We sell home appliances under our own brand, only online, and one return costs more than the profit on several sales.
We need a lidar robot vacuum that also mops, for flats with hard floors and low rugs.

1. Volume is 60,000 a year. Aim for 85 euros at the factory gate, packed.
2. It must go under furniture 110 mm off the floor, pass between chair legs 370 mm apart and turn on the spot. Keep it under 3.5 kg without water.
3. It must cross door sills of 15 mm and stop at stairs.
4. Suction is at least 1,800 Pa at the fan. It holds half a litre of dry dust.
5. A mopping tank with 350 g of water, developed separately, takes the dust container's place. Its pump needs three contacts.
6. The supply is 14.4 V and the rated input 22 W. In the economy setting, one charge lasts two hours.
7. It must use our present dock: 19 V, 0.6 A, with contacts 77 mm apart, 46 mm in from its stop, touching 9 mm above the floor.
8. It must notice furniture at less than 8 N, on nose or flank, and stand a 15 N push on the nose.
9. It shines UV-C light on the floor, which must go out when the robot is lifted.
10. Most returns are for hair jams, scratched tops and parcel damage. Owners must clear the main brush without tools, the top must resist scratching, and the packed robot must survive a 0.8 m drop. A repairer changes the battery with one screwdriver.
11. The maker is an appliance factory with moulding, pressing, machining, sheet metal, painting and electronics lines, and regional suppliers of motors, castings, glass, rubber, springs and fasteners.

**Design reasoning**

## What the floor and the parcel ask

The hardest moment is the sill. At the mass limit with a full tank, the robot weighs 3.85 kg, so each drive wheel carries up to 3.85 x 9.81 / 2 = 19 N. A 66 mm tyre against a 15 mm step has a lever of √(33² - 18²) = 27.7 mm, so it needs 0.52 N m. Ordinary driving needs far less.

The other cases are a 15 N push on the nose, hair wound round the main brush, and the carton landing on a corner.

## Where everything goes

The body is 330 mm across. The drive wheels stand on its centre line, 220 mm apart, so it turns within its own circle. A caster carries the nose.

The main roller lies 36 mm behind the axle and the bin begins at 68 mm, so dust travels 32 mm. A roller ahead of the wheels would take the battery's place and make that path about 100 mm longer.

The bin slides out at the rear. A bin lifted out from above would save the latch at the back, but it would split the deck, and the top would have more exposed edges to chip.

Height is stacked tightly: floor at 10 mm, battery up to 50, main board at 54.5, top of the glass at 78, and the lidar turret up to 98.

The top is 3 mm toughened glass, printed white on its back. Painted plastic would be lighter, but it scratches. The glass weighs 490 g, and the raised rims of shell and bumper, 0.3 mm lower than the glass, shield most of its edge from the side.

## Wheels that reach down

Each wheel has a brushed 370 motor and four spur stages: 42/12 x 38/16 x 42/13 x 28/12 = 62.7. At 5,000 rpm this gives 80 rpm, or 0.28 m/s. The motor's 4.3 mN m becomes 0.2 N m at about 75% efficiency, and the peak is 0.8 N m against the 0.52 needed. A worm drive has fewer parts, but at about 50% efficiency it would leave only 0.13 N m and cost running time. Brushless motors would last longer. The price aim decides for brushed motors and our own moulded gears, which are the same on both sides.

The gear case is also the suspension arm. A 14 N spring pulls 32 mm above the pivot, and the axle lies 50 mm behind it, so the tyre presses down with 14 x 32 / 50 = 9 N. The wheel can drop 25 mm, and at full drop the arm trips a switch. That switch stops the drives and the UV-C light.

The arm's pivot bracket stands on two tenons in the chassis. They take the wheel's pull, so its screws only hold it down.

## A roller that rides on the floor

A fixed brush head would dig into rugs or miss hollows. This one hangs from a pivot 56 mm ahead of the roller, and can rise 5 mm and sink 2 mm. A thin bellows joins it to the fixed duct, so no seal has to slide.

A 385 motor drives the roller through 7.7:1, at about 1,230 rpm and 0.05 N m. Four soft blades alternate with rows of bristles. The guard opens with two finger latches, and the roller then comes out with its idle bearing.

Each side brush has a bought 50:1 gearmotor. The two are alike; crossed leads reverse the right one.

## A bumper that feels its flanks

The bumper slides on two feet, and its lower rim hooks 2.7 mm under the chassis ledge. Two springs hold it out with 0.7 N each. The switches are turned 45 degrees, so they feel both nose and flank. From the front they trip after (0.3 + 0.5) / cos 45° = 1.1 mm, of a stroke of 3.5 mm.

## Air, dust and water

The bought blower draws through the filter in the bin's lid and blows out at the left side. A rubber flap shuts the bin's mouth when the fan stops. Three spring pins ahead of the bay feed the tank's pump, and they are dead unless it pumps.

## Materials and moulds

At 60,000 a year, moulds pay for every plastic piece we make.

- **Chassis and battery cover:** flame-retardant PC/ABS, because they enclose the cells.
- **Shell, bumper, housings and ducts:** ABS, with 0.6 degrees of draft inside and 1 degree on most visible walls. The bumper needs four slides for its recesses and inside.
- **Gears:** acetal running against nylon.
- **Bin:** smoked polycarbonate, so the owner sees when it is full.
- **Tyres and roller blades:** TPE moulded directly onto their cores, over keys.
- **Axles and pins:** stainless wire, headed and knurled.
- **Flap and gaskets:** die-cut sheet.
- **Charging pads:** drawn brass, nickel plated.

We buy the lidar, fan, motors, battery, bearings, sensors, switches, glass, gear pins and screws.

## Power and leads

Four 2,600 mAh cells in series hold 37 Wh. Economy mode draws about 1.2 A, or 17 W, which gives 2.2 hours. Cells of 2,000 mAh would give only 1.7.

The main board has 23 sockets along its edges, so most leads start out on their module's side. Leads have slack where a body moves. The lidar's leads have a loop, so they can be plugged in while the shell is held 100 mm up.

## Building and mending it

The wheel drives, roller head and bin are built aside. The modules then go into the chassis from above: wheels, roller head, side motors, fan, duct and boards. The shell comes down with the lidar in it and takes six screws from below. The turret guard, buttons and glass follow, then the bumper and its rim. Battery, roller, guard and side brushes go in last, from below, so they are also the first to come out for service. The battery lies behind two cross-head screws.

## Check against the brief

- **Price:** not costed, so the 85 euros stay open until parts and packing are priced. Brushed motors, shared gears and identical side motors serve it.
- **Size:** met; 98 mm tall, under 110, and 330 mm across, under 370. The soft side brushes reach about 356 mm.
- **Mass:** met, at 3.1 kg against 3.5.
- **Sills:** to be tested. The torque is there and the nose ramps up, but the bumper clears a 15 mm sill by only 0.2 mm. Tolerances can use that up, so the rim must go higher unless their sum shows otherwise. On a smooth tyre grip would give out before torque does: a square edge asks for a friction of 27.7 / 18 = 1.5, and rubber gives about 1 at most. So the tyre has 16 bars right across its width, with gaps 5 mm wide and 2.4 mm deep. They let the edge in by 5 / (27.7 / 18 + 18 / 27.7) = 2.3 mm, and the next bar lands 5 x 18 / 33 = 2.7 mm past it, flat on top of the sill, where it can carry the wheel's load without slipping. Gaps of 2.4 mm would let the edge in by only 1.1 mm, and staggered rows would keep it out. The price is a dip of 33 - √(33² - 2.5²) = 0.1 mm over each gap, which may be heard on hard floors. The caster's roller, 12 mm in radius, can't climb such a step unless the ramp lifts it. Once its fork, 5 mm off the floor, rides on the sill, 15 - 10 = 5 mm are left to climb; whether the wheels push it that far is to be tested together with the tyres.
- **Stairs:** to be tested. Three sensors look down, at the nose and ahead of each wheel.
- **Suction:** met at the fan at full speed, rated 2,000 Pa; to hold the 22 W the controller slows it to 1,800 Pa and no further, without margin for the fan's tolerance. Economy mode can't keep that up: it would leave 17 - 13 = 4 W for all else, so it needs a thriftier fan, or the buyer's word on less suction there. The floor sees less.
- **Dust:** met by volume, at about 580 ml around the filter box against 500. Above some 330 ml the dust reaches the filter's screen and has already covered the bin's mouth, so suction with a full bin is to be tested; if it fails, mouth and filter must move up.
- **Mopping tank:** the bay and its three contacts are provided; to be tested with the tank. The centre of mass lies only a little ahead of the axle, so a full tank has to rest on its cloth.
- **Input and running time:** to be tested in economy mode, at about 17 W and 2.2 hours. Flat out it would draw about 43 W, miss the 22 W and last only some 50 minutes. So the controller holds steady cleaning to 22 W, which is 22 / 14.4 = 1.5 A at the rated voltage. At 1,800 Pa the 15 W fan takes about 15 x (1,800 / 2,000)^1.5 = 13 W; of the 9 W left, lidar and side brushes take up to 1.5 + 2 x 12 x 0.15 = 5 W, while the roller motor alone is rated 0.8 x 14.4 = 12 W. So whether roller and wheels still manage rugs is to be tested, and a fan that draws less has to be sought now.
- **Dock:** met. The pads are 77 mm apart, 46 mm behind the bumper's strip and 9 mm up. The dock's 19 x 0.6 = 11.4 W cover the charger's 16.8 x 0.53 = 8.9 W.
- **Touch:** to be tested. Springs and switches need about 2.2 N at the nose, before friction; the flank is estimated at up to 6 N.
- **15 N push:** to be tested. If the two side stops took all of it, they would see 6 x 7.5 x 3.8 / (1.8 x 3²) = 11 MPa, which is low for PC/ABS.
- **UV-C off when lifted:** to be tested, through the lift switches. They trip only near full drop, and when just the nose is raised the cliff sensors must do it. The light that escapes first has to be worked out; if it is harmful, the switches must trip sooner.
- **Hair and battery:** met; finger latches for one, a single screwdriver for the other.
- **Scratches:** met over the glass. The buttons and their frame are moulded in their colour and end 0.3 mm below it, because paint that stands above the glass would scratch. They, the ABS turret with its aluminium cap and the rims are to be tested.
- **Parcel drop:** to be tested. The heavy glass is the main risk. The packing isn't in the model yet; its cushions must be worked out first.

One more tight spot is ours: the wheel motor swings past its housing with only about half a millimetre to spare, the price of closing the housing against grit.

The open tests come before the model's release.

design.py (build123d, millimetres) builds the pieces and their assembly, and ends with product, the parts list, where each made piece names the folder of its shop programs. Its other words: bodies: what moves as one, the first standing still; joins: how the copies of a body hold; joints: a tree, each at 0 in the pose drawn; stops: copies that meet at the end of a range; couples: gears, screws, belts and cables; followers: pushed along until they touch; rolls: how it runs on the floor; springs: their two ends; cables: drawn only; order: each copy with the way it comes from, and how far; show: about six seconds of the product at work; along: threaded on before the wire is fixed; bends: pressed aside as the other moves; limbs: a latch, tab or flap that bends as part of its piece; yearly: how many are made in a year; spec: the ratings, loads, sizes and flows of such a product; drives: what moves each axis; tools: tool points with their payload. Part 1 of 4:

FILE: design.py
"""Round lidar robot vacuum and mop, fitted with its dry bin. It drives toward -y; +x is its left side."""

import math
from functools import cache

from build123d import *


# Mouldings and screws
WALL, THIN = 2.5, 1.6
DRAFT, SKIN_DRAFT = 0.6, 1.0
SMALL_BOSS, SMALL_PILOT, SMALL_CLEAR = 4.6, 1.7, 2.4  # for 2.2 thread-forming screws
BOSS, PILOT, CLEAR = 6.0, 2.3, 3.2  # for 2.9 thread-forming screws
PEG, PIN = 2.0, 2.0  # locating pegs, steel pins
GRIP, PIN_GRIP, PC_GRIP = 0.05, 0.03, 0.012  # interference of press fits: in general, of pins in ABS, and of pins in PC
BOARD_T = 1.6

# Body. Angles count from the nose toward the left side.
BODY_R, BUMPER_R, HEIGHT = 162.0, 165.0, 98.0
FLOOR, FLAT_R, RAMP_TOP, SEAM = 10.0, 138.0, 15.0, 20.0
FLOOR_T, SILL, NOSE_R, NOSE_ANGLE = 3.0, 15.2, 143.5, 34.0  # the nose ramps up to clear a 15 mm sill
FLOOR_TOP = FLOOR + FLOOR_T
STEP_R, LEDGE_R, LEDGE, LEDGE_TOP = 149.5, 156.5, 18.2, SEAM
DECK, PLATE_R, PLATE_T, GUTTER, CREST = 75.0, 150.0, 3.0, 75.9, 77.7
CEILING = DECK - WALL
SHELF, SKIRT_R, SKIRT_LOW, CHEEK_Y = 73.6, 156.3, 64.0, -16.0
BODY_END, BUMPER_END, END_SLANT = 11.5, 4.0, 0.3
WELLS, WELL_D, WELL_TOP = [(61, -113), (149, 20), (121, 78)], 9.0, 45.0
WELL_SLACK = 0.4  # the shell's seats are slots, this much longer each way along the radius
FENCES, BUFFERS = ((15.0, 25.5), (43.0, 60.0)), ((12.0, 22.0), (34.0, 44.0))  # walls and end stops behind the bumper
RIBS = [  # on the chassis floor: height, then the corners in plan
    (42, (-68, -47), (-68, -22), (-2, -22), (-2, -47)), (42, (-46, -47), (-46, -22)), (42, (-24, -47), (-24, -22)),
    (46, (5, -80), (55, -80), (58, -78)), (46, (26, -80), (17, -100)), (46, (48, -80), (48, -93)), (46, (-24, -88), (-17, -100)), (46, (-48, -88), (-48, -93)),
    (44, (51, -101), (57.5, -108.5)), (44, (-51, -101), (-57.5, -108.5)), (44, (101, 86), (116, 81)), (44, (-101, 86), (-116, 81)),
    (46, (-91, 66.5), (-91, 54), (-146, 54)), (46, (100, 66.5), (100, 52)),
    (18, (94.6, -62.8), (114, -62.8)), (18, (-94.6, -62.8), (-114, -62.8)), (46, (-68, -47), (-76, -47), (-76, -28)), (40, (101, 100), (119, 100)), (40, (-101, 100), (-119, 100)),
]
NUB_R, NUB_ANGLE = 152.6, 100.0
GRILLE_ANGLE, GRILLE_W, GRILLE_TOP, GRILLE_PITCH = 117.0, 59.0, 45.0, 5.0

# Bumper
RIM_LOW, RIM_TOP, RIM_R, RIM_T = SILL, 21.0, 153.8, 2.7
BUMPER_T, BUMPER_TRAVEL, BUMPER_BOSS_TOP, FLANGE_R = 2.8, 3.5, 28.5, 155.0
RIM_SCREW_R, RIM_SCREW_ANGLES, RIM_BOSS = 160.3, (8.0, 51.5, 89.0), 5.0
BAND_LOW, BAND_TOP, BAND_T, BAND_SEAM, BAND_NOTCH, BAND_END = 32.0, 55.5, 1.3, 28.0, 76.2, 82.0
STRIP_LOW, STRIP_TOP, STRIP_END, STRIP_DEEP, STRIP_PROUD = 24.2, 30.0, 74.5, 1.0, 1.4
RETURN_X, RETURN_Z, RETURN_PAD, RETURN_SEAT = 32.0, 37.0, -157.3, -141.3
FOOT_ANGLE, FOOT_R, FOOT_PLAY = 29.0, 154.0, 0.05  # two feet slide on pads of the ledge and hold the rim above the sill
STOP_SLANT = 30.0  # of the front stops, which centre the bumper
BUMP, BUMP_Z, BUMP_TURN = (72.0, -132.9), 33.5, 45.0  # front face and underside of the bumper switches, turned to feel the nose and the flank
FEELER, FEELER_GAP, FEELER_STROKE = 3.6, 0.3, 3.2  # their plungers stand out, clear the bumper and can go so far; they trip at 0.5
SWITCH_T, SWITCH_PITCH, SWITCH_HOLE_Y = 5.0, 6.5, 4.5
PLUNGER, PRESSED, STROKE = 2.4, 1.2, 1.8  # how far a plunger stands out, is pressed in use, and can go; it trips at 0.5

# Turret, lidar and buttons
LIDAR, LIDAR_MOTOR, LIDAR_SOCKET = (0.0, -44.5), 49.5, (22.0, 61.5)
TURRET_R, TURRET_FOOT_R, TURRET_LOW, CAP_R, CAP_T = 36.5, 38.4, 71.0, 32.5, 0.6
SLIT_LOW, SLIT_TOP, POST_W, POST_ANGLE = 81.0, 89.0, 3.4, 120.0
TURRET_EAR, LIDAR_SEAT, LIDAR_EARS = 46.0, 70.0, [(30, -30.5), (28, 32.5)]
HEAD_R, HEAD_PULLEY_R, MOTOR_PULLEY_R, BELT_Z, BELT_T = 31.0, 27.0, 5.0, 72.6, 1.5
BEZEL_Y, BEZEL_W, BEZEL_L, BUTTON_PITCH, BUTTON_D = -115.0, 25.0, 40.0, 16.6, 13.4
KEY_BOARD_TOP, KEY_SCREW_X, KEY_H, KEY_TRAVEL = 67.6, 14.0, 4.3, 0.3

# Underside
COVER_X, COVER_FRONT, COVER_BACK, COVER_T, COVER_SCREW, COVER_TAB_X = 80.0, -105.5, -14.2, 2.0, (29.7, -98.0), 44.0
BATTERY, BATTERY_SIZE, BATTERY_ROOF, BATTERY_PLUG = (-33.0, -67.5), (70.0, 37.0, 37.0), 50.0, (5.6, -11.3, 17.0)
PAD, PAD_L, PAD_W, PAD_LOW, PAD_SEAT, PAD_T, PAD_EAR = (38.6, -120.0), 22.6, 17.6, 9.0, 18.0, 0.4, 12.6
PAD_TAG, TAG_HOLE = (7.5, -13.0), 1.6  # the lead is soldered into this tag
CASTER, CASTER_WELL, CASTER_ROOF, CASTER_BOSS_TOP, STEM_D = (0.0, -119.0), 48.0, 33.0, 44.0, 4.0
FORK_R, FORK_LOW, FORK_TOP, TRAIL, CASTER_R, CASTER_W, CASTER_PIN_L = 18.4, 5.0, 30.0, 10.0, 12.0, 21.0, 28.0
CLIFF_R, CLIFF_ANGLE, CLIFF_L, CLIFF_W, CLIFF_EAR, CLIFF_SEAT = 150.6, 76.0, 26.0, 8.4, 17.5, 25.5
UV, UV_L, UV_W, UV_SCREW, UV_SEAT = (42.7, -2.0), 43.0, 10.0, 24.5, 17.0
SPEAKER, SPEAKER_D, SPEAKER_SEAT = (123.8, 57.0), 23.0, 16.0
BRUSH, BRUSH_HUB_D, BRUSH_ARM, BRUSH_TIP, BRUSH_Z, BRUSH_POSE = (104.0, -90.0), 21.0, 24.0, 74.0, 4.6, (24.5, -33.0)
CONE_LOW, SQUARE, TUFT_TIP_R, TUFT_SINK = 7.8, 5.0, 0.55, 0.3
SIDE_MOTOR_Y, SIDE_EARS, SIDE_SEAT = 18.0, [(15, -8), (-15, -8), (0, 36)], 20.0

# Drive wheels. Places in side view are (y, z).
TRACK, TYRE_R, TYRE_W, RIM_D, TREADS = 220.0, 33.0, 19.0, 57.0, 16
AXLE, AXLE_D, AXLE_FROM, AXLE_L = (0.0, TYRE_R), 5.0, 103.0, 33.0
GEAR_SEAT_D, JOURNAL_D, RIM_KEYS = 4.4, 4.0, 12
WHEEL_WELL = [(96, -35.5), (115.4, -35.5), (115.4, -45), (137, -45), (137, 19.8), (120.2, 19.8), (120.2, 36.5), (96, 36.5)]
WELL_BEVEL = 0.5  # the well's front edge is bevelled inside, from this far under the floor's top, for the dropped gear case
PIVOT, DROP, WHEEL_MOTOR = (-50.0, 24.0), 29.0, (-46.0, 42.0)
CASE_IN, CASE_OUT, CASE_END_R = 120.3, 133.1, 14.0
LID_OUT = CASE_OUT + THIN
LEVELS = ((0.3, 3.1), (3.5, 6.3), (6.7, 10.7))  # the three tiers of teeth above the case's floor
WHEEL_STAGES = ((0.5, 12, 42), (0.5, 16, 38), (0.6, 13, 42), (0.8, 12, 28))  # module, pinion, wheel
PIN_SKIN, PIN_BOSS, GEAR_PIN_L, THIRD_PIN_L, BOX_PIN_L = 0.5, 2.2, 14.0, 16.0, 10.0  # gear pins lie in blind seats at both ends
SHIFT, BACKLASH, GEAR_BORE = 0.35, 0.08, PIN + 0.15
HUB_PLAY = 0.3  # between a gear's hub and the lid, with room for the stub of its gate
WHEEL_SHAFT_D, ROLLER_SHAFT_D = 2.0, 2.3  # of the 370 and the 385 motor
CASE_SCREWS = [(-19.5, 50.0), (-54.0, 33.0), (-6.0, 19.6)]
HOOK, ANCHOR, ANCHOR_SEAT, EYE = (-54.0, 56.0), (143.3, 7.0), 52.0, 2.8  # the two ends of the suspension spring
HOOD_IN, HOOD_OUT, HOOD_LOW, HOOD_ROOF, HOOD_FRONT, HOOD_NOSE = 96.0, 139.4, 15.6, 57.0, -32.0, -61.5
HOOD_EARS, HOOD_SEAT, HOOD_WALL, HOOD_EAR_T = [(108, 43), (129, 27), (92, -1)], 20.0, 2.2, 2.6
BUSH_D, BUSH_L, BUSH_BOSS, PIVOT_PIN_L = 8.0, 2.5, 5.0, 20.0
LIFT_X, LIFT_Z = 128.5, 62.0
BRACKET_X, BRACKET_SEAT, BRACKET_SCREW = (CASE_IN + LID_OUT) / 2, LEDGE_TOP, (4.0, -64.5)
BRACKET_T, BRACKET_GAP, BRACKET_CHEEK, TENON, TENON_LOW = 3.0, (LID_OUT - CASE_IN) / 2 + 0.15, 2.45, (-53.5, -47.5), 16.5

# Main roller
ROLLER_X, ROLLER, ROLLER_L, CORE_R, BLADE_R, BRISTLE_R, TWIST, ROWS = -2.0, (36.0, 19.0), 140.0, 10.0, 19.2, 19.3, 70.0, 4
BLADE_END, FIRST_ROW, BRISTLE_PITCH, BRISTLES = ROLLER_L / 2 - 0.2, 90 - TWIST, 5.2, 12
TUFT_HOLE, TUFT_DEEP, KEY_DEEP, RING_R, RING_W = 1.8, 4.5, 1.6, 11.0, 2.2  # the blades' keys and end rings
CAP_D, HEX, ROLLER_PIN_L = 24.5, 6.0, 12.0
GUARD, MOUTH, GUARD_LOW, GUARD_T, GUARD_TOP = (-81.0, 86.4, 12.0, 67.2), (-75.0, 71.0, 17.0, 54.5), 4.0, 3.0, 11.0
GUARD_SCREWS, GUARD_SCREW_Y, LATCH_X, LATCH_Y, CLIP_X, TAB_TOP = (22.0, 61.5), 60.3, 42.0, 61.8, 35.0, 16.2
LEAF_W, LEAF_TOP, BARB_Z, BRACKET_LOW, SCRAPER_BACK = 14.0, 18.0, 8.3, 13.0, 61.6  # the guard's hairpin latches
CHAMBER_R, CHAMBER, HOLDER, HOLDER_W, POCKET_END = 20.0, (-77.4, 75.0), (71.0, 78.7), 13.0, 83.2
THROAT_W, THROAT_LOW, THROAT_TOP, THROAT_END = 48.0, 22.5, 34.5, 60.0
BELLOWS_T, FOLD, FOLD_W, COLLAR_L = 0.6, 7.0, 3.0, 2.2
FLOAT_Y, FLOAT, SINK, FLOAT_ARM, CRADLE_X, KEEPER, KEEPER_SEAT = -20.0, 5.2, 2.0, 76.5, 81.2, (86.5, 3.2), 21.7  # the head rides on the floor, and can rise and sink by these angles
ROLLER_MOTOR, ROLLER_STAGES = (9.0, 50.0), ((0.5, 12, 48), (0.7, 14, 28), (0.7, 28, 27))
BOX_FACE, BOX_DEEP, BEARING_LIP = -81.4, 9.2, 0.7  # the roller's gear case
BOX_MOUNTS, BOX_SCREWS = [(19.0, 34.6), (39.0, 42.0)], [(-0.5, 41.0), (14.0, 63.0), (46.0, 29.5)]

# Air way
FAN, FAN_R, FAN_LOW, FAN_TOP, FAN_EARS = (44.0, -32.0), 35.0, 27.0, 46.2, [(5, -24), (50, -72), (56, 8)]
FAN_INLET, FAN_OUTLET, FAN_POSTS = 28.0, (65.0, 86.0, -12.0, 3.0), [(19, -46), (66, -50)]
DUCT_LOW, DUCT_TOP, DUCT_END, DUCT_POSTS = 47.5, 61.6, 66.4, [(-91, 61), (108, 69.5)]
DUCT_SLOT = 1.0  # play of the duct's far screw
OUTLET, OUTLET_FOAM = (-39.0, 59.0, 49.3, 61.4), 3.0
MOUTH_RIM, MOUTH_WALL = 3.1, 1.7  # the wall under the duct, between the bellows and the bin
FLAP_T, FLAP_ROOT, FLAP_OPEN = 0.5, THROAT_TOP + 1.5, 70.0
SCOOP = [(113.2, 40.6), (170, 40.6), (150, 120), (117, 92), (128.4, 82.5), (128.4, 71.5), (122, 64.8), (113.2, 64.8)]  # leads the exhaust to the grille
SCOOP_R, SCOOP_LOW, ANTENNA, ANTENNA_L = 157.4, 22.0, (114.0, 52.0), 36.0
BIN_SWITCH_X, CONTACTS = -52.0, (-74.0, 61.0)

# Bin
BIN_X, BIN_FRONT, BIN_TOP, BIN_WALL, BAY_TOP, WING_ANGLE, RAIL_X, RAIL_END = 98.3, 68.4, 66.6, 2.1, 69.8, 131.0, 94.5, 97.0
LATCH_POST, GATE_MARK, BIN_POST, BIN_POST_TOP = (0.0, 149.3), 96.0, (65.0, 144.2), 30.0
LID_HINGE, LID_LUG, LID_KNUCKLE, LID_OPEN, LID_PIN_L = (65.6, 66.6), 92.0, 20.0, 100.0, 8.0
LID_LOW, LID_FOAM, LID_FOOT = 67.9, 2.0, (24.0, 142.1)
CLASP_Y, CLASP_W, CLASP_LOW, CLASP_SLOT, CLASP_BEND = 143.9, 7.0, 53.0, 4.85, 6.0  # the lid's two hairpin clasps
FILTER, FILTER_LOW, FILTER_TOP, HEPA_T, SCREEN_T, BEAD_TOP = (-50.0, 64.0, 74.2, 115.0), 38.4, 49.0, 8.0, 1.4, 49.0
NICHE_X, NICHE_Y, LATCH_W, LATCH_FRONT, LATCH_BACK = 30.0, 140.5, 16.0, 142.3, 156.3
LATCH_LOW, LATCH_SHELF, LATCH_TOP, LATCH_TRAVEL, LATCH_SEAT = 36.0, 50.0, 65.0, 3.0, 16.0
CHEEK_X, CATCH_Y = (10.2, 12.8), 149.5  # the latch's two hooks

# Boards
MAIN_Z, MAIN_SCREWS = 54.5, [(48, -97), (-48, -97), (61, -76), (0, -131)]
MAIN_OUTLINE = [(-74, -58), (-74, -88), (-36, -136), (36, -136), (74, -88), (74, -58)]
KEY_OUTLINE, UV_OUTLINE, IR_OUTLINE = (-18, 18, -14, 24), (-28, 28, -7, 7), (-11, 11, -13, 5)
IR_R, IR_ANGLES, IR_Z, IR_SCREW = 141.0, (0.0, 37.0, -37.0), 40.5, 7.5
MAPPER, SHROUD_T, SHROUD_H = (25.0, -85.0), 1.2, 4.4
IR_WIRES, UV_WIRES, KEY_SOCKET_X, SOCKET_Z, BATTERY_HOLE = (0, 1), (-19, 0), -11.5, 2.2, (4.6, -56.0)
SOCKETS = {  # of the main board: its edge, the distance along that edge, and the number of ways
    "right wheel": (0, 19, 8), "right brush": (1, 9, 2), "right bumper": (1, 18, 2), "right cliff": (1, 37, 3), "right infrared": (1, 48, 5),
    "right pad": (2, 5.5, 2), "front cliff": (2, 14, 3), "buttons": (2, 24.5, 4), "front infrared": (2, 48, 5), "left pad": (2, 66.5, 2),
    "left infrared": (3, 13.2, 5), "left cliff": (3, 24.2, 3), "left bumper": (3, 43.2, 2), "left brush": (3, 52.2, 2), "left wheel": (4, 11, 8), "speaker": (4, 25.8, 2),
    "fan": (5, 61, 4), "lidar": (5, 73.5, 6), "left UV": (5, 84.2, 2), "right UV": (5, 92.4, 2), "battery": (5, 104.5, 5), "bin": (5, 124, 5), "roller": (5, 137, 4),
}

SIDE, FRONT = Plane.YZ, Plane.XZ  # sketches in (y, z) along +x, and in (x, z) along -y


# Places

def polar(radius, angle, centre=(0, 0)):
    return centre[0] + radius * math.sin(math.radians(angle)), centre[1] - radius * math.cos(math.radians(angle))


def turned(point, angle, centre=(0, 0)):
    c, s, u, v = math.cos(math.radians(angle)), math.sin(math.radians(angle)), point[0] - centre[0], point[1] - centre[1]
    return centre[0] + u * c - v * s, centre[1] + u * s + v * c


def moved(point, by):
    return point[0] + by[0], point[1] + by[1]


def pairs(*spots):
    return [(s * x, y) for x, y in spots for s in (1, -1)]


def slope(height, angle=DRAFT):
    return height * math.tan(math.radians(angle))


def bumper_r(z):
    return BUMPER_R - slope(z - RIM_TOP, SKIN_DRAFT)


def body_r(z):
    return BODY_R - slope(z - SEAM, SKIN_DRAFT)


def bearing_to(a, b):
    return math.degrees(math.atan2(b[1] - a[1], b[0] - a[0]))


def centres(stage):
    return stage[0] * (stage[1] + stage[2]) / 2


def between(a, ra, b, rb):
    """The shaft that lies ra from a and rb from b, to the right of the line from a to b."""
    span = math.dist(a, b)
    return turned((a[0] + ra, a[1]), bearing_to(a, b) - math.degrees(math.acos((ra**2 + span**2 - rb**2) / (2 * ra * span))), a)


def socket(name):
    """The middle of a socket's mouth on the main board's edge, and the way that it faces."""
    edge, along, _ = SOCKETS[name]
    a, b = MAIN_OUTLINE[edge], MAIN_OUTLINE[(edge + 1) % len(MAIN_OUTLINE)]
    return turned((a[0] + along, a[1]), bearing_to(a, b), a), bearing_to(a, b) - 90


def phases(shafts, stages, first=0.0):
    """How far each gear of a train is turned so that its teeth mesh."""
    turns = [first]
    for a, b, (_, small, large) in zip(shafts, shafts[1:], stages):
        line = bearing_to(a, b)
        turns.append(line + 180 + 180 / large - (turns[-1] - line) * small / large)
    return turns


THIRD_SHAFT = (AXLE[0] - centres(WHEEL_STAGES[3]), AXLE[1])
SECOND_SHAFT = polar(centres(WHEEL_STAGES[2]), -75, THIRD_SHAFT)
WHEEL_SHAFTS = [WHEEL_MOTOR, between(SECOND_SHAFT, centres(WHEEL_STAGES[1]), WHEEL_MOTOR, centres(WHEEL_STAGES[0])), SECOND_SHAFT, THIRD_SHAFT, AXLE]
IDLER_SHAFT = polar(centres(ROLLER_STAGES[2]), 190, ROLLER)
ROLLER_SHAFTS = [ROLLER_MOTOR, between(IDLER_SHAFT, centres(ROLLER_STAGES[1]), ROLLER_MOTOR, centres(ROLLER_STAGES[0])), IDLER_SHAFT, ROLLER]
WHEEL_MOTOR_SCREWS = [moved(WHEEL_MOTOR, (0, s * 8.5)) for s in (1, -1)]  # 370 motor: M3 at 17
ROLLER_MOTOR_SCREWS = [moved(ROLLER_MOTOR, (0, s * 8)) for s in (1, -1)]  # 385 motor: M2.5 at 16
BRUSH_ANGLE = math.degrees(math.atan2(BRUSH[0], -BRUSH[1]))
SIDE_SCREWS = pairs(*[moved(turned(ear, BRUSH_ANGLE), BRUSH) for ear in SIDE_EARS])
RIM_SCREWS = pairs(*[polar(RIM_SCREW_R, a) for a in RIM_SCREW_ANGLES])
LIDAR_SCREWS = [moved(ear, LIDAR) for ear in pairs(*LIDAR_EARS)]
LIDAR_MOTOR_SCREWS = [(0, LIDAR_MOTOR + s * 8.5) for s in (1, -1)]  # 300 motor: M2 at 17
TURRET_SCREWS = pairs((TURRET_EAR, LIDAR[1]))
BRACKET_SCREWS = pairs(*[(BRACKET_X + s * BRACKET_SCREW[0], BRACKET_SCREW[1]) for s in (1, -1)])
UV_SCREWS = pairs(*[moved(UV, (s * UV_SCREW, 0)) for s in (1, -1)])
PAD_SCREWS = pairs(*[moved(PAD, (0, s * PAD_EAR)) for s in (-1, 1)])
CLIFF_PLACES = [Pos(*polar(CLIFF_R, a)) * Rot(0, 0, a + 180 * (a < 0)) for a in (0, CLIFF_ANGLE, -CLIFF_ANGLE)]
CLIFF_SCREWS = [tuple((place * Pos(CLIFF_EAR, 0)).position)[:2] for place in CLIFF_PLACES]
IR_SCREWS, IR_PEGS = ([turned((s * IR_SCREW, -IR_R), a) for a in IR_ANGLES] for s in (1, -1))
BUMP_SCREWS, BUMP_PEGS = (pairs(moved(BUMP, turned((s * SWITCH_PITCH / 2, SWITCH_HOLE_Y), BUMP_TURN))) for s in (-1, 1))
KEEPER_SCREWS, KEEPER_PEGS = (pairs((KEEPER[0], FLOAT_Y + s * KEEPER[1])) for s in (1, -1))
SCRAPER_SCREWS = [(ROLLER_X + s * x, GUARD_SCREW_Y) for x in GUARD_SCREWS for s in (1, -1)]
MOTOR_DROPPED = turned(WHEEL_MOTOR, -DROP, PIVOT)
LIFT_Y = HOOD_FRONT - PRESSED + PLUNGER
BIN_SWITCH_Y, BIN_SWITCH_Z = BIN_FRONT - PLUNGER + PRESSED, DUCT_LOW + 5.2
CONTACT_SCREWS = [moved(CONTACTS, ear) for ear in pairs((7.5, 0))]
BUTTONS = [(0, BEZEL_Y + s * BUTTON_PITCH / 2) for s in (-1, 1)]


# Sketches

def discs(diameter, *spots):
    with BuildSketch() as sketch:
        with Locations(*(spots or [(0, 0)])):
            Circle(diameter / 2)
    return sketch.sketch


def figure(*points):
    """A polygon; a point's third number rounds that corner."""
    with BuildSketch() as sketch:
        Polygon(*[p[:2] for p in points], align=None)
        for p in points:
            if len(p) > 2 and p[2]:
                fillet(sketch.vertices().sort_by_distance((*p[:2], 0))[0], p[2])
    return sketch.sketch


def oblong(x0, x1, y0, y1, radius=0):
    with BuildSketch() as sketch:
        with Locations(((x0 + x1) / 2, (y0 + y1) / 2)):
            RectangleRounded(abs(x1 - x0), abs(y1 - y0), radius) if radius else Rectangle(abs(x1 - x0), abs(y1 - y0))
    return sketch.sketch


def patch(length, width, radius=0, at=(0, 0)):
    return oblong(at[0] - length / 2, at[0] + length / 2, at[1] - width / 2, at[1] + width / 2, radius)


def hexagon(flats):
    with BuildSketch() as sketch:
        RegularPolygon(flats / 2, 6, major_radius=False)
    return sketch.sketch


def hull(*circles):
    """The outline of a band laid round circles, each (centre, radius)."""
    outer = [max(circles, key=lambda c: turned(c[0], -a / 2)[0] + c[1]) for a in range(720)]
    ring = [c for c, before in zip(outer, outer[-1:] + outer) if c != before]
    turns = [bearing_to(a, b) - math.degrees(math.acos((ra - rb) / math.dist(a, b))) for (a, ra), (b, rb) in zip(ring, ring[1:] + ring)]
    on = lambda circle, angle: polar(circle[1], angle + 90, circle[0])
    with BuildSketch() as sketch:
        with BuildLine():
            for circle, after, come, go in zip(ring, ring[1:] + ring, turns[-1:] + turns, turns):
                ThreePointArc(on(circle, come), on(circle, come + (go - come) % 360 / 2), on(circle, go))
                Line(on(circle, go), on(after, go))
        make_face()
    return sketch.sketch


def grown(shape, by):
    with BuildSketch() as sketch:
        add(shape)
        if by:
            offset(amount=by, kind=Kind.INTERSECTION)
    return sketch.sketch


def sectors(spans):
    """Wedges about the robot's middle, on both sides."""
    return both(Sketch([figure((0, 0), polar(200, a), polar(200, b)).face() for a, b in spans]))


def both(shape):
    """A sketch and its mirror image on the other side."""
    return shape + shape.mirror(Plane.YZ)


def arch(centre, radius, low):
    """A round top on sides that spread down to low."""
    left, right = polar(radius, -90 - SKIN_DRAFT, centre), polar(radius, 90 + SKIN_DRAFT, centre)
    spread = slope(left[1] - low, SKIN_DRAFT)
    with BuildSketch() as sketch:
        with BuildLine():
            ThreePointArc(left, polar(radius, 180, centre), right)
            Polyline(right, (right[0] + spread, low), (left[0] - spread, low), left)
        make_face()
    return sketch.sketch


def teeth(module, count, shift):
    """A spur gear with 20 degree involute flanks and a tooth on +x."""
    angle = math.radians(20)
    base, root, tip = module * count / 2 * math.cos(angle), module * (count / 2 - 1.25 + shift), module * (count / 2 + 1 + shift)
    involute = lambda a: math.tan(a) - a
    half = lambda r: math.degrees((math.pi / 2 + 2 * shift * math.tan(angle) - BACKLASH / module) / count + involute(angle) - involute(math.acos(min(base / r, 1))))
    foot, edges = max(base, root) if base > root + 0.1 else root, []
    for k in range(count):
        at = lambda r, side, n=k: turned((r, 0), 360 * n / count + side * half(r))
        edges += [Edge.make_three_point_arc(at(foot, s), at((foot + tip) / 2, s), at(tip, s)) for s in (-1, 1)]
        edges += [Edge.make_line(at(tip, -1), at(tip, 1)), Edge.make_line(at(root, 1), at(root, -1, k + 1))]
        edges += [Edge.make_line(at(root, s), at(foot, s)) for s in (-1, 1) if foot > root]
    return Sketch([Face(Wire(edges))])


# Features

def prism(sketch, start, end, lean=DRAFT, on=Plane.XY):
    """A sketch extruded from start to end; it narrows toward the end by lean degrees."""
    base = on.offset(start)
    solids = [extrude(base.location * face, amount=end - start, dir=on.z_dir, mode=Mode.PRIVATE).solid() for face in sketch.faces()]
    walls = lambda solid: [f for f in solid.faces() if abs(f.normal_at().dot(on.z_dir)) < 0.5]
    return Part([s.draft(walls(s), base, lean if end > start else -lean) for s in solids] if lean else solids)


def pad(*args, **words):
    add(prism(*args, **words))


def pocket(*args, **words):
    add(prism(*args, **words), mode=Mode.SUBTRACT)


def spun(*profile, at=(0, 0), angles=(180, 540)):
    """A profile of (r, z) revolved about the upright through at."""
    with BuildPart() as body:
        revolve(Rot(0, 0, angles[0] - 90) * FRONT.location * figure(*profile), Axis.Z, angles[1] - angles[0])
    return Pos(*at) * body.part


def posts(spots, foot, top, size=SMALL_BOSS):
    """Drafted bosses that are size across at their top."""
    post = prism(discs(size + 2 * slope(abs(top - foot))), foot, top)
    return [Pos(*spot) * post for spot in spots]


def bosses(*args):
    add(posts(*args))


def core_pins(spots, top, bottom, size=SMALL_PILOT, on=Plane.XY):
    """Drafted screw holes with a lead-in, as solids."""
    way = math.copysign(1, bottom - top)
    mouth = size / 2 + slope(abs(bottom - top)) / 2
    pin = spun((0, top), (mouth + 0.3, top), (mouth, top + way * 0.3), (mouth - slope(abs(bottom - top)), bottom), (0, bottom))
    return [on.location * Pos(*spot) * pin for spot in spots]


def pilots(*args, **words):
    add(core_pins(*args, **words), mode=Mode.SUBTRACT)


def holes(diameter, spots, start, end, on=Plane.XY):
    pocket(discs(diameter, *spots), start, end, 0, on)


def bores(diameter, spots, mouth, floor, on=Plane.XY, lead=0.3):
    """Straight holes with a lead-in chamfer at the mouth."""
    r = diameter / 2
    pin = spun((0, mouth), (r + lead, mouth), (r, mouth + math.copysign(lead, floor - mouth)), (r, floor), (0, floor))
    add([on.location * Pos(*spot) * pin for spot in spots], mode=Mode.SUBTRACT)


def seat(diameter, spot, mouth, floor, on, straight):
    """A press seat: a tapered lead-in, then straight down to its floor."""
    r, land = (diameter - GRIP) / 2, floor + math.copysign(straight, mouth - floor)
    add(on.location * spun((0, mouth), (r + 0.15, mouth), (r, land), (r, floor), (0, floor), at=spot), mode=Mode.SUBTRACT)


def mirrored(piece):
    with BuildPart() as part:
        add(mirror(piece, Plane.YZ, mode=Mode.PRIVATE))
    return part.part


# Chassis

def fore(end):
    """All that lies ahead of the slanted gap between bumper and body."""
    inner = (STEP_R - 9, end - END_SLANT * (BODY_R - STEP_R + 9))
    outer = (BODY_R + 20, end + END_SLANT * 20)
    return figure(inner, outer, (outer[0], -200), (-outer[0], -200), (-outer[0], outer[1]), (-inner[0], inner[1]))


def ramp(radius):
    return FLOOR + (RAMP_TOP - FLOOR) * (radius - FLAT_R) / (BODY_R - FLAT_R)


def dish(inset, top):
    """The chassis from its underside up: ramped all round, and stepped in behind the bumper."""
    low, side = FLOOR + inset, min(inset, WALL)
    with BuildPart() as part:
        add(spun((0, low), (FLAT_R, low), (BODY_R - 0.2 - side, ramp(BODY_R - side) + inset, 0 if inset else 1), (BODY_R - side, top), (0, top)))
        pocket(fore(BODY_END + side), 0, SEAM + 80, SKIN_DRAFT)
        add(spun((0, low), (FLAT_R, low), (STEP_R - side, ramp(STEP_R - side) + inset), (STEP_R - side + slope(top - low, SKIN_DRAFT), top), (0, top)))
    return part.part


def nose_ramp(inset):
    """All that lies under the ramp at the nose."""
    foot, half = ramp(NOSE_R) + inset, NOSE_ANGLE + inset / 2
    return spun((NOSE_R - inset, 0), (NOSE_R - inset, foot), (STEP_R, SILL + 1.4 * inset), (BUMPER_R, SILL + 1.4 * inset), (BUMPER_R, 0), angles=(-half, half))


def nose_reliefs():
    """Either side of the caster the floor ramps up sooner; a crease leads from each pad to the cliff sensor."""
    flank = both(figure((28.5, -129), (21, -150), polar(STEP_R + 20, 30), polar(STEP_R + 5, BRUSH_ANGLE), polar(120, BRUSH_ANGLE)))
    cone = spun((FLAT_R - 4, FLOOR - 1), (FLAT_R - 4, FLOOR), (STEP_R + 1, ramp(STEP_R + 1) + 0.9), (STEP_R + 1, FLOOR - 1))
    return cone & prism(flank, FLOOR - 1, SEAM, 20)


def cover_outline(grow=0.0):
    return oblong(-COVER_X - grow, COVER_X + grow, COVER_FRONT - grow, COVER_BACK + grow, 6 + grow)


def chassis_hollows(grow):
    """What rises into the chassis from below; grown by a wall, their outsides."""
    foot = FLOOR + 0.5 if grow else FLOOR - 1
    length, width, _ = BATTERY_SIZE
    return [
        prism(cover_outline(0.3 + grow), foot, FLOOR + COVER_T + grow, 0),
        prism(patch(length + BATTERY_PLUG[0] + 1.2 + 2 * grow, width + 1.2 + 2 * grow, 1.5 + grow, moved(BATTERY, (BATTERY_PLUG[0] / 2, 0))), foot, BATTERY_ROOF + grow),
        prism(discs(CASTER_WELL + 2 * grow, CASTER), foot, CASTER_ROOF + grow, SKIN_DRAFT),
        prism(discs(WELL_D + 1.6 * grow, *pairs(*WELLS)), foot, WELL_TOP + grow),
        prism(discs(6.5 + 1.4 * grow, *MAIN_SCREWS[:3]), foot, MAIN_Z - 9 + grow),
    ]


def chassis_dips(inset):
    """The cones over the side brushes."""
    with BuildPart() as cone:
        with BuildSketch(Plane.XY.offset(CONE_LOW + inset)):
            add(discs(BRUSH_HUB_D + 3, BRUSH))
        with BuildSketch(Plane.XY.offset(FLOOR + 0.6 + inset)):
            add(discs(48, moved(BRUSH, (-1, 5))))
        loft()
        pad(discs(48, moved(BRUSH, (-1, 5))), FLOOR + 0.6 + inset, FLOOR + 3 + 3 * inset, 0)
        add(prism(discs(2 * (STEP_R - 0.2 - 1.45 * inset)), 0, SEAM + 20, 0), mode=Mode.INTERSECT)
    return [cone.part, cone.part.mirror(Plane.YZ)]


def cliff_outlines(grow):
    return Sketch([place * patch(CLIFF_L + 2 * grow, CLIFF_W + 2 * grow, 1 + grow).face() for place in CLIFF_PLACES])


def bay_outline():
    """The rear bay, out to the wings of the bin."""
    half = [(BIN_X + 0.5, BIN_FRONT - 0.2), (BIN_X + 0.5, 112), polar(159, 138.6), polar(159, WING_ANGLE), polar(175, WING_ANGLE), (135, 180)]
    return figure(*half, *[(-x, y) for x, y in reversed(half)])


@cache
def chassis_fittings():
    """Walls, ribs, bosses, pegs and seats that stand on the floor."""
    foot = FLOOR + 1.2
    with BuildPart() as bay:
        inner, outer, front = BIN_X + 0.5, BIN_X + 3.3, BIN_FRONT - 0.2
        pad(both(figure((BIN_X - 10, front - 2.8), (outer, front - 2.8), (outer, 111), (105.2, 115.3), polar(156.2, WING_ANGLE), polar(159, WING_ANGLE), polar(159, 138.6), (inner, 112), (inner, front), (BIN_X - 10, front))), foot, BAY_TOP)
        pocket(oblong(-BIN_X - 5, BIN_X + 5, front - 6, front + 2), DUCT_LOW - 0.3, BAY_TOP + 1, -DRAFT)
    with BuildPart() as cradle:
        pad(patch(2.4, 11, at=(CRADLE_X, FLOAT_Y)), foot, KEEPER_SEAT)
        pocket(hull(((FLOAT_Y, ROLLER[1]), 2.6), ((FLOAT_Y, ROLLER[1] + 10), 2.9)), CRADLE_X - 2, CRADLE_X + 2, 0, SIDE)
    with BuildPart() as spring_seat:
        pad(oblong(RETURN_X - 5.1, RETURN_X + 5.1, RETURN_SEAT - 5, RETURN_SEAT + 1.9) - oblong(RETURN_X - 3.1, RETURN_X + 3.1, RETURN_SEAT - 6, RETURN_SEAT - slope(RETURN_Z - foot)), foot, RETURN_Z + 4)
        pad(oblong(RETURN_X - 1, RETURN_X + 1, RETURN_SEAT - 5, RETURN_SEAT + 0.5), foot, RETURN_Z - 3.1)
    with BuildPart() as speaker_seat:
        pad(discs(SPEAKER_D + 3.4, SPEAKER) - discs(SPEAKER_D - 3, SPEAKER), foot, SPEAKER_SEAT + 2)
        holes(SPEAKER_D + 0.3, [SPEAKER], SPEAKER_SEAT, SPEAKER_SEAT + 3)
    with BuildPart() as splash_wall:  # closes the wheel housing under the motor
        pad(oblong(HOOD_IN - 2.3, HOOD_IN - 0.3, HOOD_NOSE - 1.3, MOTOR_DROPPED[0] + 17), foot, MOTOR_DROPPED[1])
        pocket(motor_way(1), HOOD_IN - 3, HOOD_IN, 0, SIDE)
    with BuildPart() as mortises:  # the pivot bracket's tenons stand in them
        pad(Pos(BRACKET_X, 0) * both(oblong(BRACKET_GAP + 0.1, BRACKET_GAP + BRACKET_CHEEK + 1.7, TENON[0] - 1.7, TENON[1] + 1.7)), foot, BRACKET_SEAT)
    rim = (discs(2 * LEDGE_R - 4.6) - discs(2 * LEDGE_R - 9.8)) & sectors(FENCES)
    solids = [bay.part, speaker_seat.part, prism(rim, LEDGE + 1, SHELF - WALL - 0.2), prism(both(patch(PAD_L + 4, PAD_W + 4, 5, PAD)), foot, PAD_SEAT)]
    solids += [s for one in (cradle.part, spring_seat.part, splash_wall.part, mortises.part) for s in (one, one.mirror(Plane.YZ))]
    solids += [prism(hull((a, 0.95), (b, 0.95)), foot, top) for top, *corners in RIBS for a, b in zip(corners, corners[1:])]
    solids += [prism(discs(52, FAN) - discs(48.2, FAN) - oblong(0, 90, -12, 0), foot, FAN_LOW - 0.3)]
    solids += [spun((BODY_R - 6.4, foot), (BODY_R - 3.2, foot), (BODY_R - 4.4, BAY_TOP), (BODY_R - 5.8, BAY_TOP), angles=(-WING_ANGLE - 1, -102))]  # backs the shell's wall
    solids += [prism(hull(((x, y - 3), 0.9), ((x, PIVOT[0] - 8), 0.9)), foot, BRACKET_SEAT) for x, y in BRACKET_SCREWS]
    for spots, top, size in FLOOR_BOSSES:
        solids += posts(spots, foot, top, size)
    for spots, top in ((IR_PEGS, IR_Z), (BUMP_PEGS, BUMP_Z), (KEEPER_PEGS, KEEPER_SEAT)):
        solids += [*posts(spots, foot, top, 3.6), prism(discs(PEG, *spots), top, top + (3 if spots is IR_PEGS else 1.8), 0)]
    solids += posts(pairs(COVER_SCREW), foot, FLOOR + 11.5, 5.4) + posts(MAIN_SCREWS[:3], MAIN_Z - 9, MAIN_Z, BOSS) + posts(MAIN_SCREWS[3:], CASTER_ROOF, MAIN_Z, BOSS)
    return solids + posts([CASTER], CASTER_ROOF, CASTER_BOSS_TOP, 8.4) + posts([moved(BATTERY, (-8, -6))], BATTERY_ROOF, MAIN_Z, 3)


def motor_way(way):
    """Where a wheel's motor swings, opened upward (1) or downward (-1)."""
    swing = (WHEEL_MOTOR, turned(WHEEL_MOTOR, -DROP / 2, PIVOT), MOTOR_DROPPED)
    return hull(*[(moved(spot, (0, 40 * way * k)), 12.9 + 0.6 * k) for spot in swing for k in (0, 1)])

def chassis_openings():
    """Recesses in the underside, and all that goes through the floor."""
    floor_holes = both(figure(*[(*p, 1.5) for p in WHEEL_WELL]) + patch(UV_L - 4, UV_W - 3, 1, UV) + oblong(BIN_X + 3.6, BIN_X + 6.4, 77.5, 84.5) + discs(10, BRUSH))
    bevel = Pos(WHEEL_WELL[2][1], FLOOR_TOP - WELL_BEVEL) * figure((1, -1), (1, FLOOR_T), (-FLOOR_T, FLOOR_T))
    return [
        prism(oblong(-53.7, 53.7, -133, -107.3, 1), FLOOR - 1, FLOOR + 0.4, 0),
        prism(both(patch(UV_L + 0.4, UV_W + 0.4, 1, UV)), FLOOR - 1, FLOOR + 1.1, 0),
        prism(floor_holes, 0, FLOOR_TOP + 2, 0),
        *[prism(bevel, s * BRACKET_X - BRACKET_GAP - 0.1, s * BRACKET_X + BRACKET_GAP + 0.1, 0, SIDE) for s in SIDES],
        prism(oblong(GUARD[0] - 0.7, GUARD[1] + 0.7, GUARD[2] - 0.6, BIN_FRONT + 2, 1.5), 0, SEAM, 0),
        prism(oblong(BOX_FACE - BOX_DEEP - 2.4, GUARD[0], ROLLER[0] - 15, ROLLER[0] + 13, 1.5), 0, SEAM, 0),  # the roller's gear case hangs through it
        prism(both(Pos(BRACKET_X, 0) * both(oblong(BRACKET_GAP - 0.1, BRACKET_GAP + BRACKET_CHEEK + 0.05, TENON[0] - 0.05, TENON[1] + 0.05))), BRACKET_SEAT, TENON_LOW - 0.3),
        prism(bay_outline() - both(oblong(RAIL_X, BIN_X + 1, BIN_FRONT - 1, RAIL_END)), FLOOR + 1.2, SEAM + 1, -DRAFT),
        prism(bay_outline() - both(oblong(RAIL_X, BIN_X + 1, BIN_FRONT - 1, RAIL_END)), FLOOR - 1, FLOOR + 1.2, 0),
        prism(both(patch(PAD_L + 0.4, PAD_W + 0.4, 3.2, PAD)), FLOOR - 1, PAD_SEAT + 1, -2),
        prism(both(patch(PAD_L + 1.5, PAD_W + 1.5, 3.75, PAD)), PAD_SEAT - 0.5, PAD_SEAT + 0.1, 0),
        prism(cliff_outlines(0.2), FLOOR, SEAM + 5, -DRAFT),
        prism(both(oblong(COVER_TAB_X - 6.5, COVER_TAB_X + 6.5, COVER_BACK - 4, COVER_BACK + 3.2)), FLOOR_TOP, FLOOR + 6, 0),
        prism(both(oblong(COVER_TAB_X - 6.5, COVER_TAB_X + 6.5, COVER_BACK - 4, COVER_BACK + 0.3)), FLOOR, FLOOR_TOP, 0),
        prism(patch(6, 13, 1, BATTERY_HOLE), BATTERY_ROOF - 1, BATTERY_ROOF + 3, 0),
        prism(discs(1.6, SPEAKER, *[polar(4.8, 72 * k, SPEAKER) for k in range(5)]), FLOOR - 1, SPEAKER_SEAT, 0),
    ]


FLOOR_BOSSES = [  # places, height and size
    (SIDE_SCREWS, SIDE_SEAT, SMALL_BOSS), (pairs(*HOOD_EARS), HOOD_SEAT, BOSS), (BRACKET_SCREWS, BRACKET_SEAT, SMALL_BOSS),
    (FAN_EARS, FAN_LOW, SMALL_BOSS), (DUCT_POSTS, DUCT_LOW, SMALL_BOSS), (UV_SCREWS, UV_SEAT, SMALL_BOSS), (PAD_SCREWS, PAD_SEAT, SMALL_BOSS),
    (CLIFF_SCREWS, CLIFF_SEAT, SMALL_BOSS), (IR_SCREWS, IR_Z, SMALL_BOSS), (BUMP_SCREWS, BUMP_Z, SMALL_BOSS), (KEEPER_SCREWS, KEEPER_SEAT, SMALL_BOSS),
]


def front_stop():
    """The springs seat the rim's last boss in its corner. A knock on the flank drives the boss back along the slant."""
    boss, root = RIM_SCREWS[-2], LEDGE_R - 1
    face, touch = boss[1] - RIM_BOSS / 2, moved(boss, turned((-RIM_BOSS / 2, 0), STOP_SLANT))
    slant = [(touch[0] + slope(touch[1] - face, STOP_SLANT), face), (root, touch[1] + slope(touch[0] - root, 90 - STOP_SLANT))]
    return figure((root, face - 3), (RIM_SCREW_R + 0.5, face - 3), (RIM_SCREW_R + 1, face), *slant)


def well_slots(width):
    """They keep the shell centred, however differently it and the chassis shrink."""
    return Sketch([hull(*[(turned((math.hypot(*well) + s * WELL_SLACK, 0), bearing_to((0, 0), well)), width / 2) for s in (1, -1)]).face() for well in pairs(*WELLS)])


@cache
def make_chassis():
    stop_y = RIM_SCREWS[-1][1] + RIM_BOSS / 2 + BUMPER_TRAVEL
    rear_stop = oblong(LEDGE_R - 2, RIM_SCREW_R + 0.5, stop_y, stop_y + 3)
    foot_pads = (discs(2 * LEDGE_R) - discs(2 * FOOT_R - 4)) & sectors([(FOOT_ANGLE - 2, FOOT_ANGLE + 2)])
    ledge = (discs(2 * LEDGE_R) & fore(BODY_END + 1)) - discs(7, *[moved(p, (0, BUMPER_TRAVEL)) for p in RIM_SCREWS[:4]])
    ledge += discs(2 * (BUMPER_R - WALL), (0, BUMPER_TRAVEL)) & sectors(BUFFERS)
    with BuildPart() as part:
        add(dish(0, SEAM))
        pad(ledge + both(front_stop() + rear_stop), LEDGE, LEDGE_TOP, 0)
        pad(foot_pads, LEDGE_TOP, RIM_TOP - FOOT_PLAY, 30)
        add(dish(FLOOR_T, SEAM + 1) - nose_ramp(2.2), mode=Mode.SUBTRACT)
        add(nose_reliefs(), mode=Mode.SUBTRACT)
        add([dip & under_floor(WALL - 0.5) for dip in chassis_dips(0)])
        bosses(SIDE_SCREWS[:4], FLOOR + 3.2, CONE_LOW + 1.4, 6)
        add([(dip & under_floor(FLOOR_T + 0.1)) - prism(discs(SMALL_BOSS + 0.8, *SIDE_SCREWS), 0, SEAM, 0) for dip in chassis_dips(2)], mode=Mode.SUBTRACT)
        add(chassis_hollows(WALL))
        outside = under_floor(1.2) + spun((STEP_R - 0.5, 0), (BUMPER_R, 0), (BUMPER_R, LEDGE + 0.5), (STEP_R - 0.5, LEDGE + 0.5), angles=(-90, 90))
        add([solid - outside for solid in chassis_fittings()])
        pad(cliff_outlines(1.9) - discs(2 * (STEP_R - 1.5)), LEDGE_TOP, SILL + 0.1, SKIN_DRAFT)
        add(nose_ramp(0), mode=Mode.SUBTRACT)
        add(chassis_hollows(0), mode=Mode.SUBTRACT)
        add(chassis_openings(), mode=Mode.SUBTRACT)
        cored = [pin for spots, top, size in FLOOR_BOSSES for pin in core_pins(spots, top, max(top - (9 if size == BOSS else 7.1), FLOOR + 1.3), PILOT if size == BOSS else SMALL_PILOT)]
        cored += core_pins(MAIN_SCREWS, MAIN_Z, MAIN_Z - 9, PILOT) + core_pins([CASTER], CASTER_BOSS_TOP, CASTER_ROOF, STEM_D + 0.25) + core_pins(pairs(COVER_SCREW), FLOOR + COVER_T + 1.6, FLOOR + 10)
        cored += [prism(discs(7.2, *pairs(COVER_SCREW)), FLOOR, FLOOR + COVER_T + 1.6, 0), prism(well_slots(CLEAR), WELL_TOP - 1, WELL_TOP + 3, 0), prism(well_slots(BOSS + 0.3), WELL_TOP + WALL - 0.6, WELL_TOP + 3, 0)]
        add(cored, mode=Mode.SUBTRACT)
    return part.part


def under_floor(inset):
    """All that lies under the ramped floor."""
    return spun((0, 0), (0, FLOOR + inset), (FLAT_R, FLOOR + inset), (BODY_R + 6, ramp(BODY_R + 6) + inset), (BODY_R + 6, 0))


def make_battery_cover():
    top = FLOOR + COVER_T
    with BuildPart() as part:
        pad(cover_outline() - discs(CASTER_WELL + 0.2, CASTER), FLOOR, top, 0)
        pocket(oblong(-52, 52, -88.5, -19, 1), FLOOR, FLOOR + 0.3, 0)  # label field
        pad(discs(6.8, *pairs(COVER_SCREW)), top, top + 1.6, 0)
        holes(4.8, pairs(COVER_SCREW), FLOOR, FLOOR + 2)
        holes(SMALL_CLEAR, pairs(COVER_SCREW), FLOOR, top + 2)
        tab = figure((COVER_BACK - 0.8, top), (COVER_BACK, top), (COVER_BACK, FLOOR_TOP + 0.1), (COVER_BACK + 2, FLOOR_TOP + 0.1), (COVER_BACK + 2, FLOOR_TOP + 1.3), (COVER_BACK - 0.8, FLOOR_TOP + 1.3))
        for x in (COVER_TAB_X, -COVER_TAB_X):
            pad(tab, x - 6, x + 6, 0, SIDE)
        for y in (-10, 10):  # ribs under the battery
            pad(patch(60, 1.2, at=moved(BATTERY, (0, y))), top, BATTERY_ROOF - BATTERY_SIZE[2], 0)
    return part.part


def pad_cup(inset):
    """The drawn cup of a charging pad, as a solid."""
    with BuildPart() as part:
        pad(patch(PAD_L - 2 * inset, PAD_W - 2 * inset, 3 - inset), inset, PAD_SEAT - PAD_LOW + inset, -2)
        fillet(part.faces().sort_by(Axis.Z)[0].edges(), 1.4 - inset)
        pad(patch(60, 60), PAD_SEAT - PAD_LOW + inset, PAD_SEAT - PAD_LOW + 6, 0)
        fillet([e for e in part.edges() if abs(e.center().Z - (PAD_SEAT - PAD_LOW + inset)) < 0.01 and e.center().length < 17], 0.5 + inset)
    return part.part


def pad_flange():
    return patch(PAD_L + 1.8, PAD_W + 4, 4) + hull(((0, PAD_EAR), 3), ((0, 0), 9), ((0, -PAD_EAR), 3)) + hull((PAD_TAG, 1.9), (moved(PAD_TAG, (0, 5)), 2.4))


def make_charging_pad():
    with BuildPart() as part:
        add(pad_cup(0))
        add(pad_cup(PAD_T), mode=Mode.SUBTRACT)
        add(prism(pad_flange(), -1, PAD_SEAT - PAD_LOW + 1, 0), mode=Mode.INTERSECT)
        holes(SMALL_CLEAR, [(0, PAD_EAR), (0, -PAD_EAR)], 0, PAD_SEAT)
        holes(TAG_HOLE, [PAD_TAG], 0, PAD_SEAT)
    return part.part


# Top

def shell_body(inset):
    """The top shell as a solid: full width behind the gap, stepped in under the bumper."""
    low, deck = SEAM - bool(inset), DECK - inset
    with BuildPart() as part:
        rim = [(body_r(deck) - inset, deck, 1)] if inset else [(body_r(CREST), CREST, 2.6), (BODY_R - 4.6, CREST, 1.2), (BODY_R - 6.6, GUTTER), (PLATE_R + 1, GUTTER), (PLATE_R + 0.9, deck)]
        add(spun((0, low), (body_r(low) - inset, low), *rim, (0, deck)))
        pocket(fore(BODY_END + 0.9 * inset), low - 1, HEIGHT, -DRAFT)
        skirt = SKIRT_R - 0.8 * inset
        add(spun((0, low), (skirt + slope(SHELF - low), low), (skirt, SHELF - inset), (PLATE_R - inset, SHELF - inset), (PLATE_R - inset, deck), (0, deck)))
    return part.part


def shell_notches():
    """Openings in the shell's wall: behind the bumper, for the grille and for the bin."""
    wedge = lambda a0, a1: figure(polar(120, a0), polar(260, a0), polar(300, (a0 + a1) / 2), polar(260, a1), polar(120, a1))
    return [
        prism(oblong(-200, 200, -200, CHEEK_Y), SEAM - 1, SKIRT_LOW),
        Rot(0, 0, GRILLE_ANGLE) * prism(oblong(-GRILLE_W / 2 - 0.4, GRILLE_W / 2 + 0.4, -260, -120), SEAM - 1, GRILLE_TOP),
        prism(wedge(WING_ANGLE - 0.3, 360.3 - WING_ANGLE), SEAM - 1, BAY_TOP),
    ]


def lidar_outline(grow=0.0):
    return hull(((0, 0), HEAD_R + 2 + grow), ((0, LIDAR_MOTOR), 14 + grow))


def lidar_room():
    return hull((LIDAR, TURRET_FOOT_R + 3), (moved(LIDAR, (0, LIDAR_MOTOR)), 19), *[(p, 7) for p in LIDAR_SCREWS], *[(p, 9) for p in TURRET_SCREWS])


def turret_ears(grow):
    return both(hull(((TURRET_EAR, 0), 4 + grow), ((TURRET_R - 4, 0), 7 + grow)))


def stadium(grow):
    reach = (BEZEL_L - BEZEL_W) / 2
    return hull(*[((0, BEZEL_Y + s * reach), BEZEL_W / 2 + grow) for s in (1, -1)])


def deck_ribs():
    """They stiffen the deck between the modules."""
    lines = [oblong(x - 0.7, x + 0.7, -math.sqrt((PLATE_R - 1.5)**2 - x**2), 63) for x in (30, 58, 86)]
    lines += [oblong(0, x, y - 0.7, y + 0.7) for x, y in ((146, 46), (86, 14), (86, -18), (136, -60))] + [oblong(30, 116, -92.7, -91.3)]
    return both(lines[0] + lines[1:]) - lidar_room()


@cache
def make_top_shell():
    root, boss_low = CEILING + 0.5, WELL_TOP + WALL - 0.6
    with BuildPart() as part:
        add(shell_body(0))
        add([shell_body(WALL), *shell_notches()], mode=Mode.SUBTRACT)
        pad(discs(3, *pairs(polar(NUB_R, NUB_ANGLE))), DECK, GUTTER + 1.8, 0)
        # Seats of the turret guard, and openings for the buttons and the lidar, which is screwed on from below
        pad(Pos(*LIDAR) * turret_ears(2.2), root, TURRET_LOW - THIN, SKIN_DRAFT)
        pocket(Pos(*LIDAR) * turret_ears(0.4), DECK, TURRET_LOW, SKIN_DRAFT)
        pocket(hull((LIDAR, TURRET_FOOT_R + 0.6), (moved(LIDAR, (0, LIDAR_MOTOR)), 9)), TURRET_LOW - 2, DECK + 1, 0)
        pocket(stadium(-3.6), CEILING - 1, DECK + 1, 0)
        bosses(LIDAR_SCREWS, root, LIDAR_SEAT)
        bosses(TURRET_SCREWS, TURRET_LOW - 1, TURRET_LOW - 5.6)
        pilots(LIDAR_SCREWS, LIDAR_SEAT, DECK)
        pilots(TURRET_SCREWS, TURRET_LOW, TURRET_LOW - 5.6)
        # Ribs that keep the bin's lid shut, and the latch's catch
        ribs = patch(150, 1.3, at=(0, 100)) + patch(190, 1.3, at=(0, 76)) + patch(150, 1.3, at=(0, 124)) + oblong(-14, 14, CATCH_Y + 0.15, CATCH_Y + 2)
        ribs += both(oblong(14, 15.3, 76, 156) + oblong(44, 45.3, 76, 149) + oblong(74, 75.3, 76, 136))
        pad(ribs, root, BAY_TOP)
        pad(deck_ribs(), root, CEILING - 3.8)
        bosses(pairs(*WELLS), root, boss_low, BOSS)
        pilots(pairs(*WELLS), boss_low, boss_low + 24, PILOT)
        bosses(pairs((KEY_SCREW_X, BEZEL_Y)), root, KEY_BOARD_TOP)
        pilots(pairs((KEY_SCREW_X, BEZEL_Y)), KEY_BOARD_TOP, KEY_BOARD_TOP + 5.8)
    return part.part


def make_top_plate():
    with BuildPart() as part:
        add(spun((0, 0), (PLATE_R, 0), (PLATE_R, PLATE_T - 0.6), (PLATE_R - 1, PLATE_T), (0, PLATE_T)))
        pocket(discs(2 * TURRET_FOOT_R + 2.2, LIDAR) + stadium(0.5), 0, PLATE_T, 0)
    return part.part


def wall_layer(radius, inner, outer, low, top, angles):
    """A curved layer between two depths under a leaning wall."""
    return spun((radius(low) - inner, low), (radius(low) - outer, low), (radius(top) - outer, top), (radius(top) - inner, top), angles=angles)


def make_grille():
    low = SEAM + 0.1
    strip = lambda width: prism(patch(width, 400), 0, HEIGHT, 0)
    with BuildPart() as part:
        add(wall_layer(body_r, WALL + 0.1, 0.1, low, GRILLE_TOP - 0.1, (-15, 15)) & strip(GRILLE_W))
        add(wall_layer(body_r, WALL + 1.3, WALL + 0.05, low, GRILLE_TOP + 2, (-15, 15)) & strip(GRILLE_W + 5))  # glue flange
        spots = [(GRILLE_PITCH * (k - 5 + row % 2 / 2), SEAM + 4.1 + row * 4.2) for row in range(5) for k in range(11 - row % 2)]
        pocket(discs(3.4, *spots), BODY_R + 1, BODY_R - 10, 1.5, FRONT)
    return part.part


def turret_inside():
    roof = HEIGHT - CAP_T - 1.9
    return spun((0, roof), (CAP_R + 0.4, roof), (TURRET_R - 2, roof - 1.5), (TURRET_R - 1.7, DECK + 0.6), (TURRET_FOOT_R - 1.9, DECK + 0.6), (TURRET_FOOT_R - 1.8, TURRET_LOW), (0, TURRET_LOW))


def make_turret_guard():
    slit, middle = SLIT_TOP - SLIT_LOW, (SLIT_LOW + SLIT_TOP) / 2
    bed = HEIGHT - CAP_T
    with BuildPart() as windows:
        add(spun((TURRET_R - 4, SLIT_LOW + 0.3), (TURRET_R + 2, SLIT_LOW - 0.15), (TURRET_R + 2, SLIT_TOP + 0.15), (TURRET_R - 4, SLIT_TOP - 0.3)))
        post = lambda u, w: patch(w + slit, slit + 2, at=(u, middle)) - discs(slit + 0.6, *[(u + s * (w + slit + 0.6) / 2, middle) for s in (1, -1)])
        pocket(post(0, POST_W), 0, TURRET_R + 3, 0, FRONT)
        pocket(post(polar(TURRET_R - 1, POST_ANGLE)[1], POST_W), -TURRET_R - 3, TURRET_R + 3, 0, SIDE)
    with BuildPart() as part:
        add(spun((TURRET_FOOT_R, TURRET_LOW), (TURRET_FOOT_R - 0.1, DECK + 2.4, 0.7), (TURRET_R + 0.3, DECK + 2.4, 0.6), (TURRET_R, HEIGHT - 2.6, 2), (CAP_R + 1.2, HEIGHT, 1), (CAP_R + 0.2, HEIGHT), (CAP_R + 0.2, bed), (0, bed), (0, TURRET_LOW)))
        add(turret_inside(), mode=Mode.SUBTRACT)
        add(windows.part, mode=Mode.SUBTRACT)
        pad(turret_ears(0) - discs(2 * TURRET_FOOT_R - 2), TURRET_LOW, TURRET_LOW + THIN, 0)
        holes(SMALL_CLEAR, pairs((TURRET_EAR, 0)), TURRET_LOW, DECK)
        add(belt_notch(), mode=Mode.SUBTRACT)
    return part.part


def belt_notch():
    return prism(oblong(-21, 21, 20, 80), TURRET_LOW - 1, DECK - 0.6, 2)


def make_turret_cap():
    with BuildPart() as part:
        pad(discs(2 * CAP_R), 0, CAP_T, 0)
    return part.part


def make_bezel():
    top = CREST  # below the glass, like the rims
    with BuildPart() as part:
        pad(stadium(0), DECK, top)
        chamfer(part.faces().sort_by(Axis.Z)[-1].edges(), 0.5)
        pocket(stadium(-2), top - 0.2, top, 0)
        pocket(stadium(-3), DECK, DECK + 1.5, 0)  # the buttons have 0.3 of lift, so that they never hold a switch down
        holes(BUTTON_D + 0.5, BUTTONS, DECK, top)
    return part.part


def make_button():
    top, stem = CREST, KEY_BOARD_TOP + KEY_H
    r = BUTTON_D / 2
    with BuildPart() as part:
        add(spun((0, stem), (1.4, stem), (1.5, top - 1.5), (r - 1.3, top - 1.5), (r - 1.3, DECK + 0.2), (r + 1, DECK + 0.2), (r + 1, DECK + 1.2), (r, DECK + 1.2), (r, top, 0.5), (0, top)))
    return part.part


# Bumper

def recess(deep, low, top, angles, end_y):
    """A seat in the bumper's face; its ends lie along the draw of the side slides."""
    return wall_layer(bumper_r, deep, -1, low, top, angles) & prism(oblong(-200, 200, -200, end_y), 0, HEIGHT, 0)
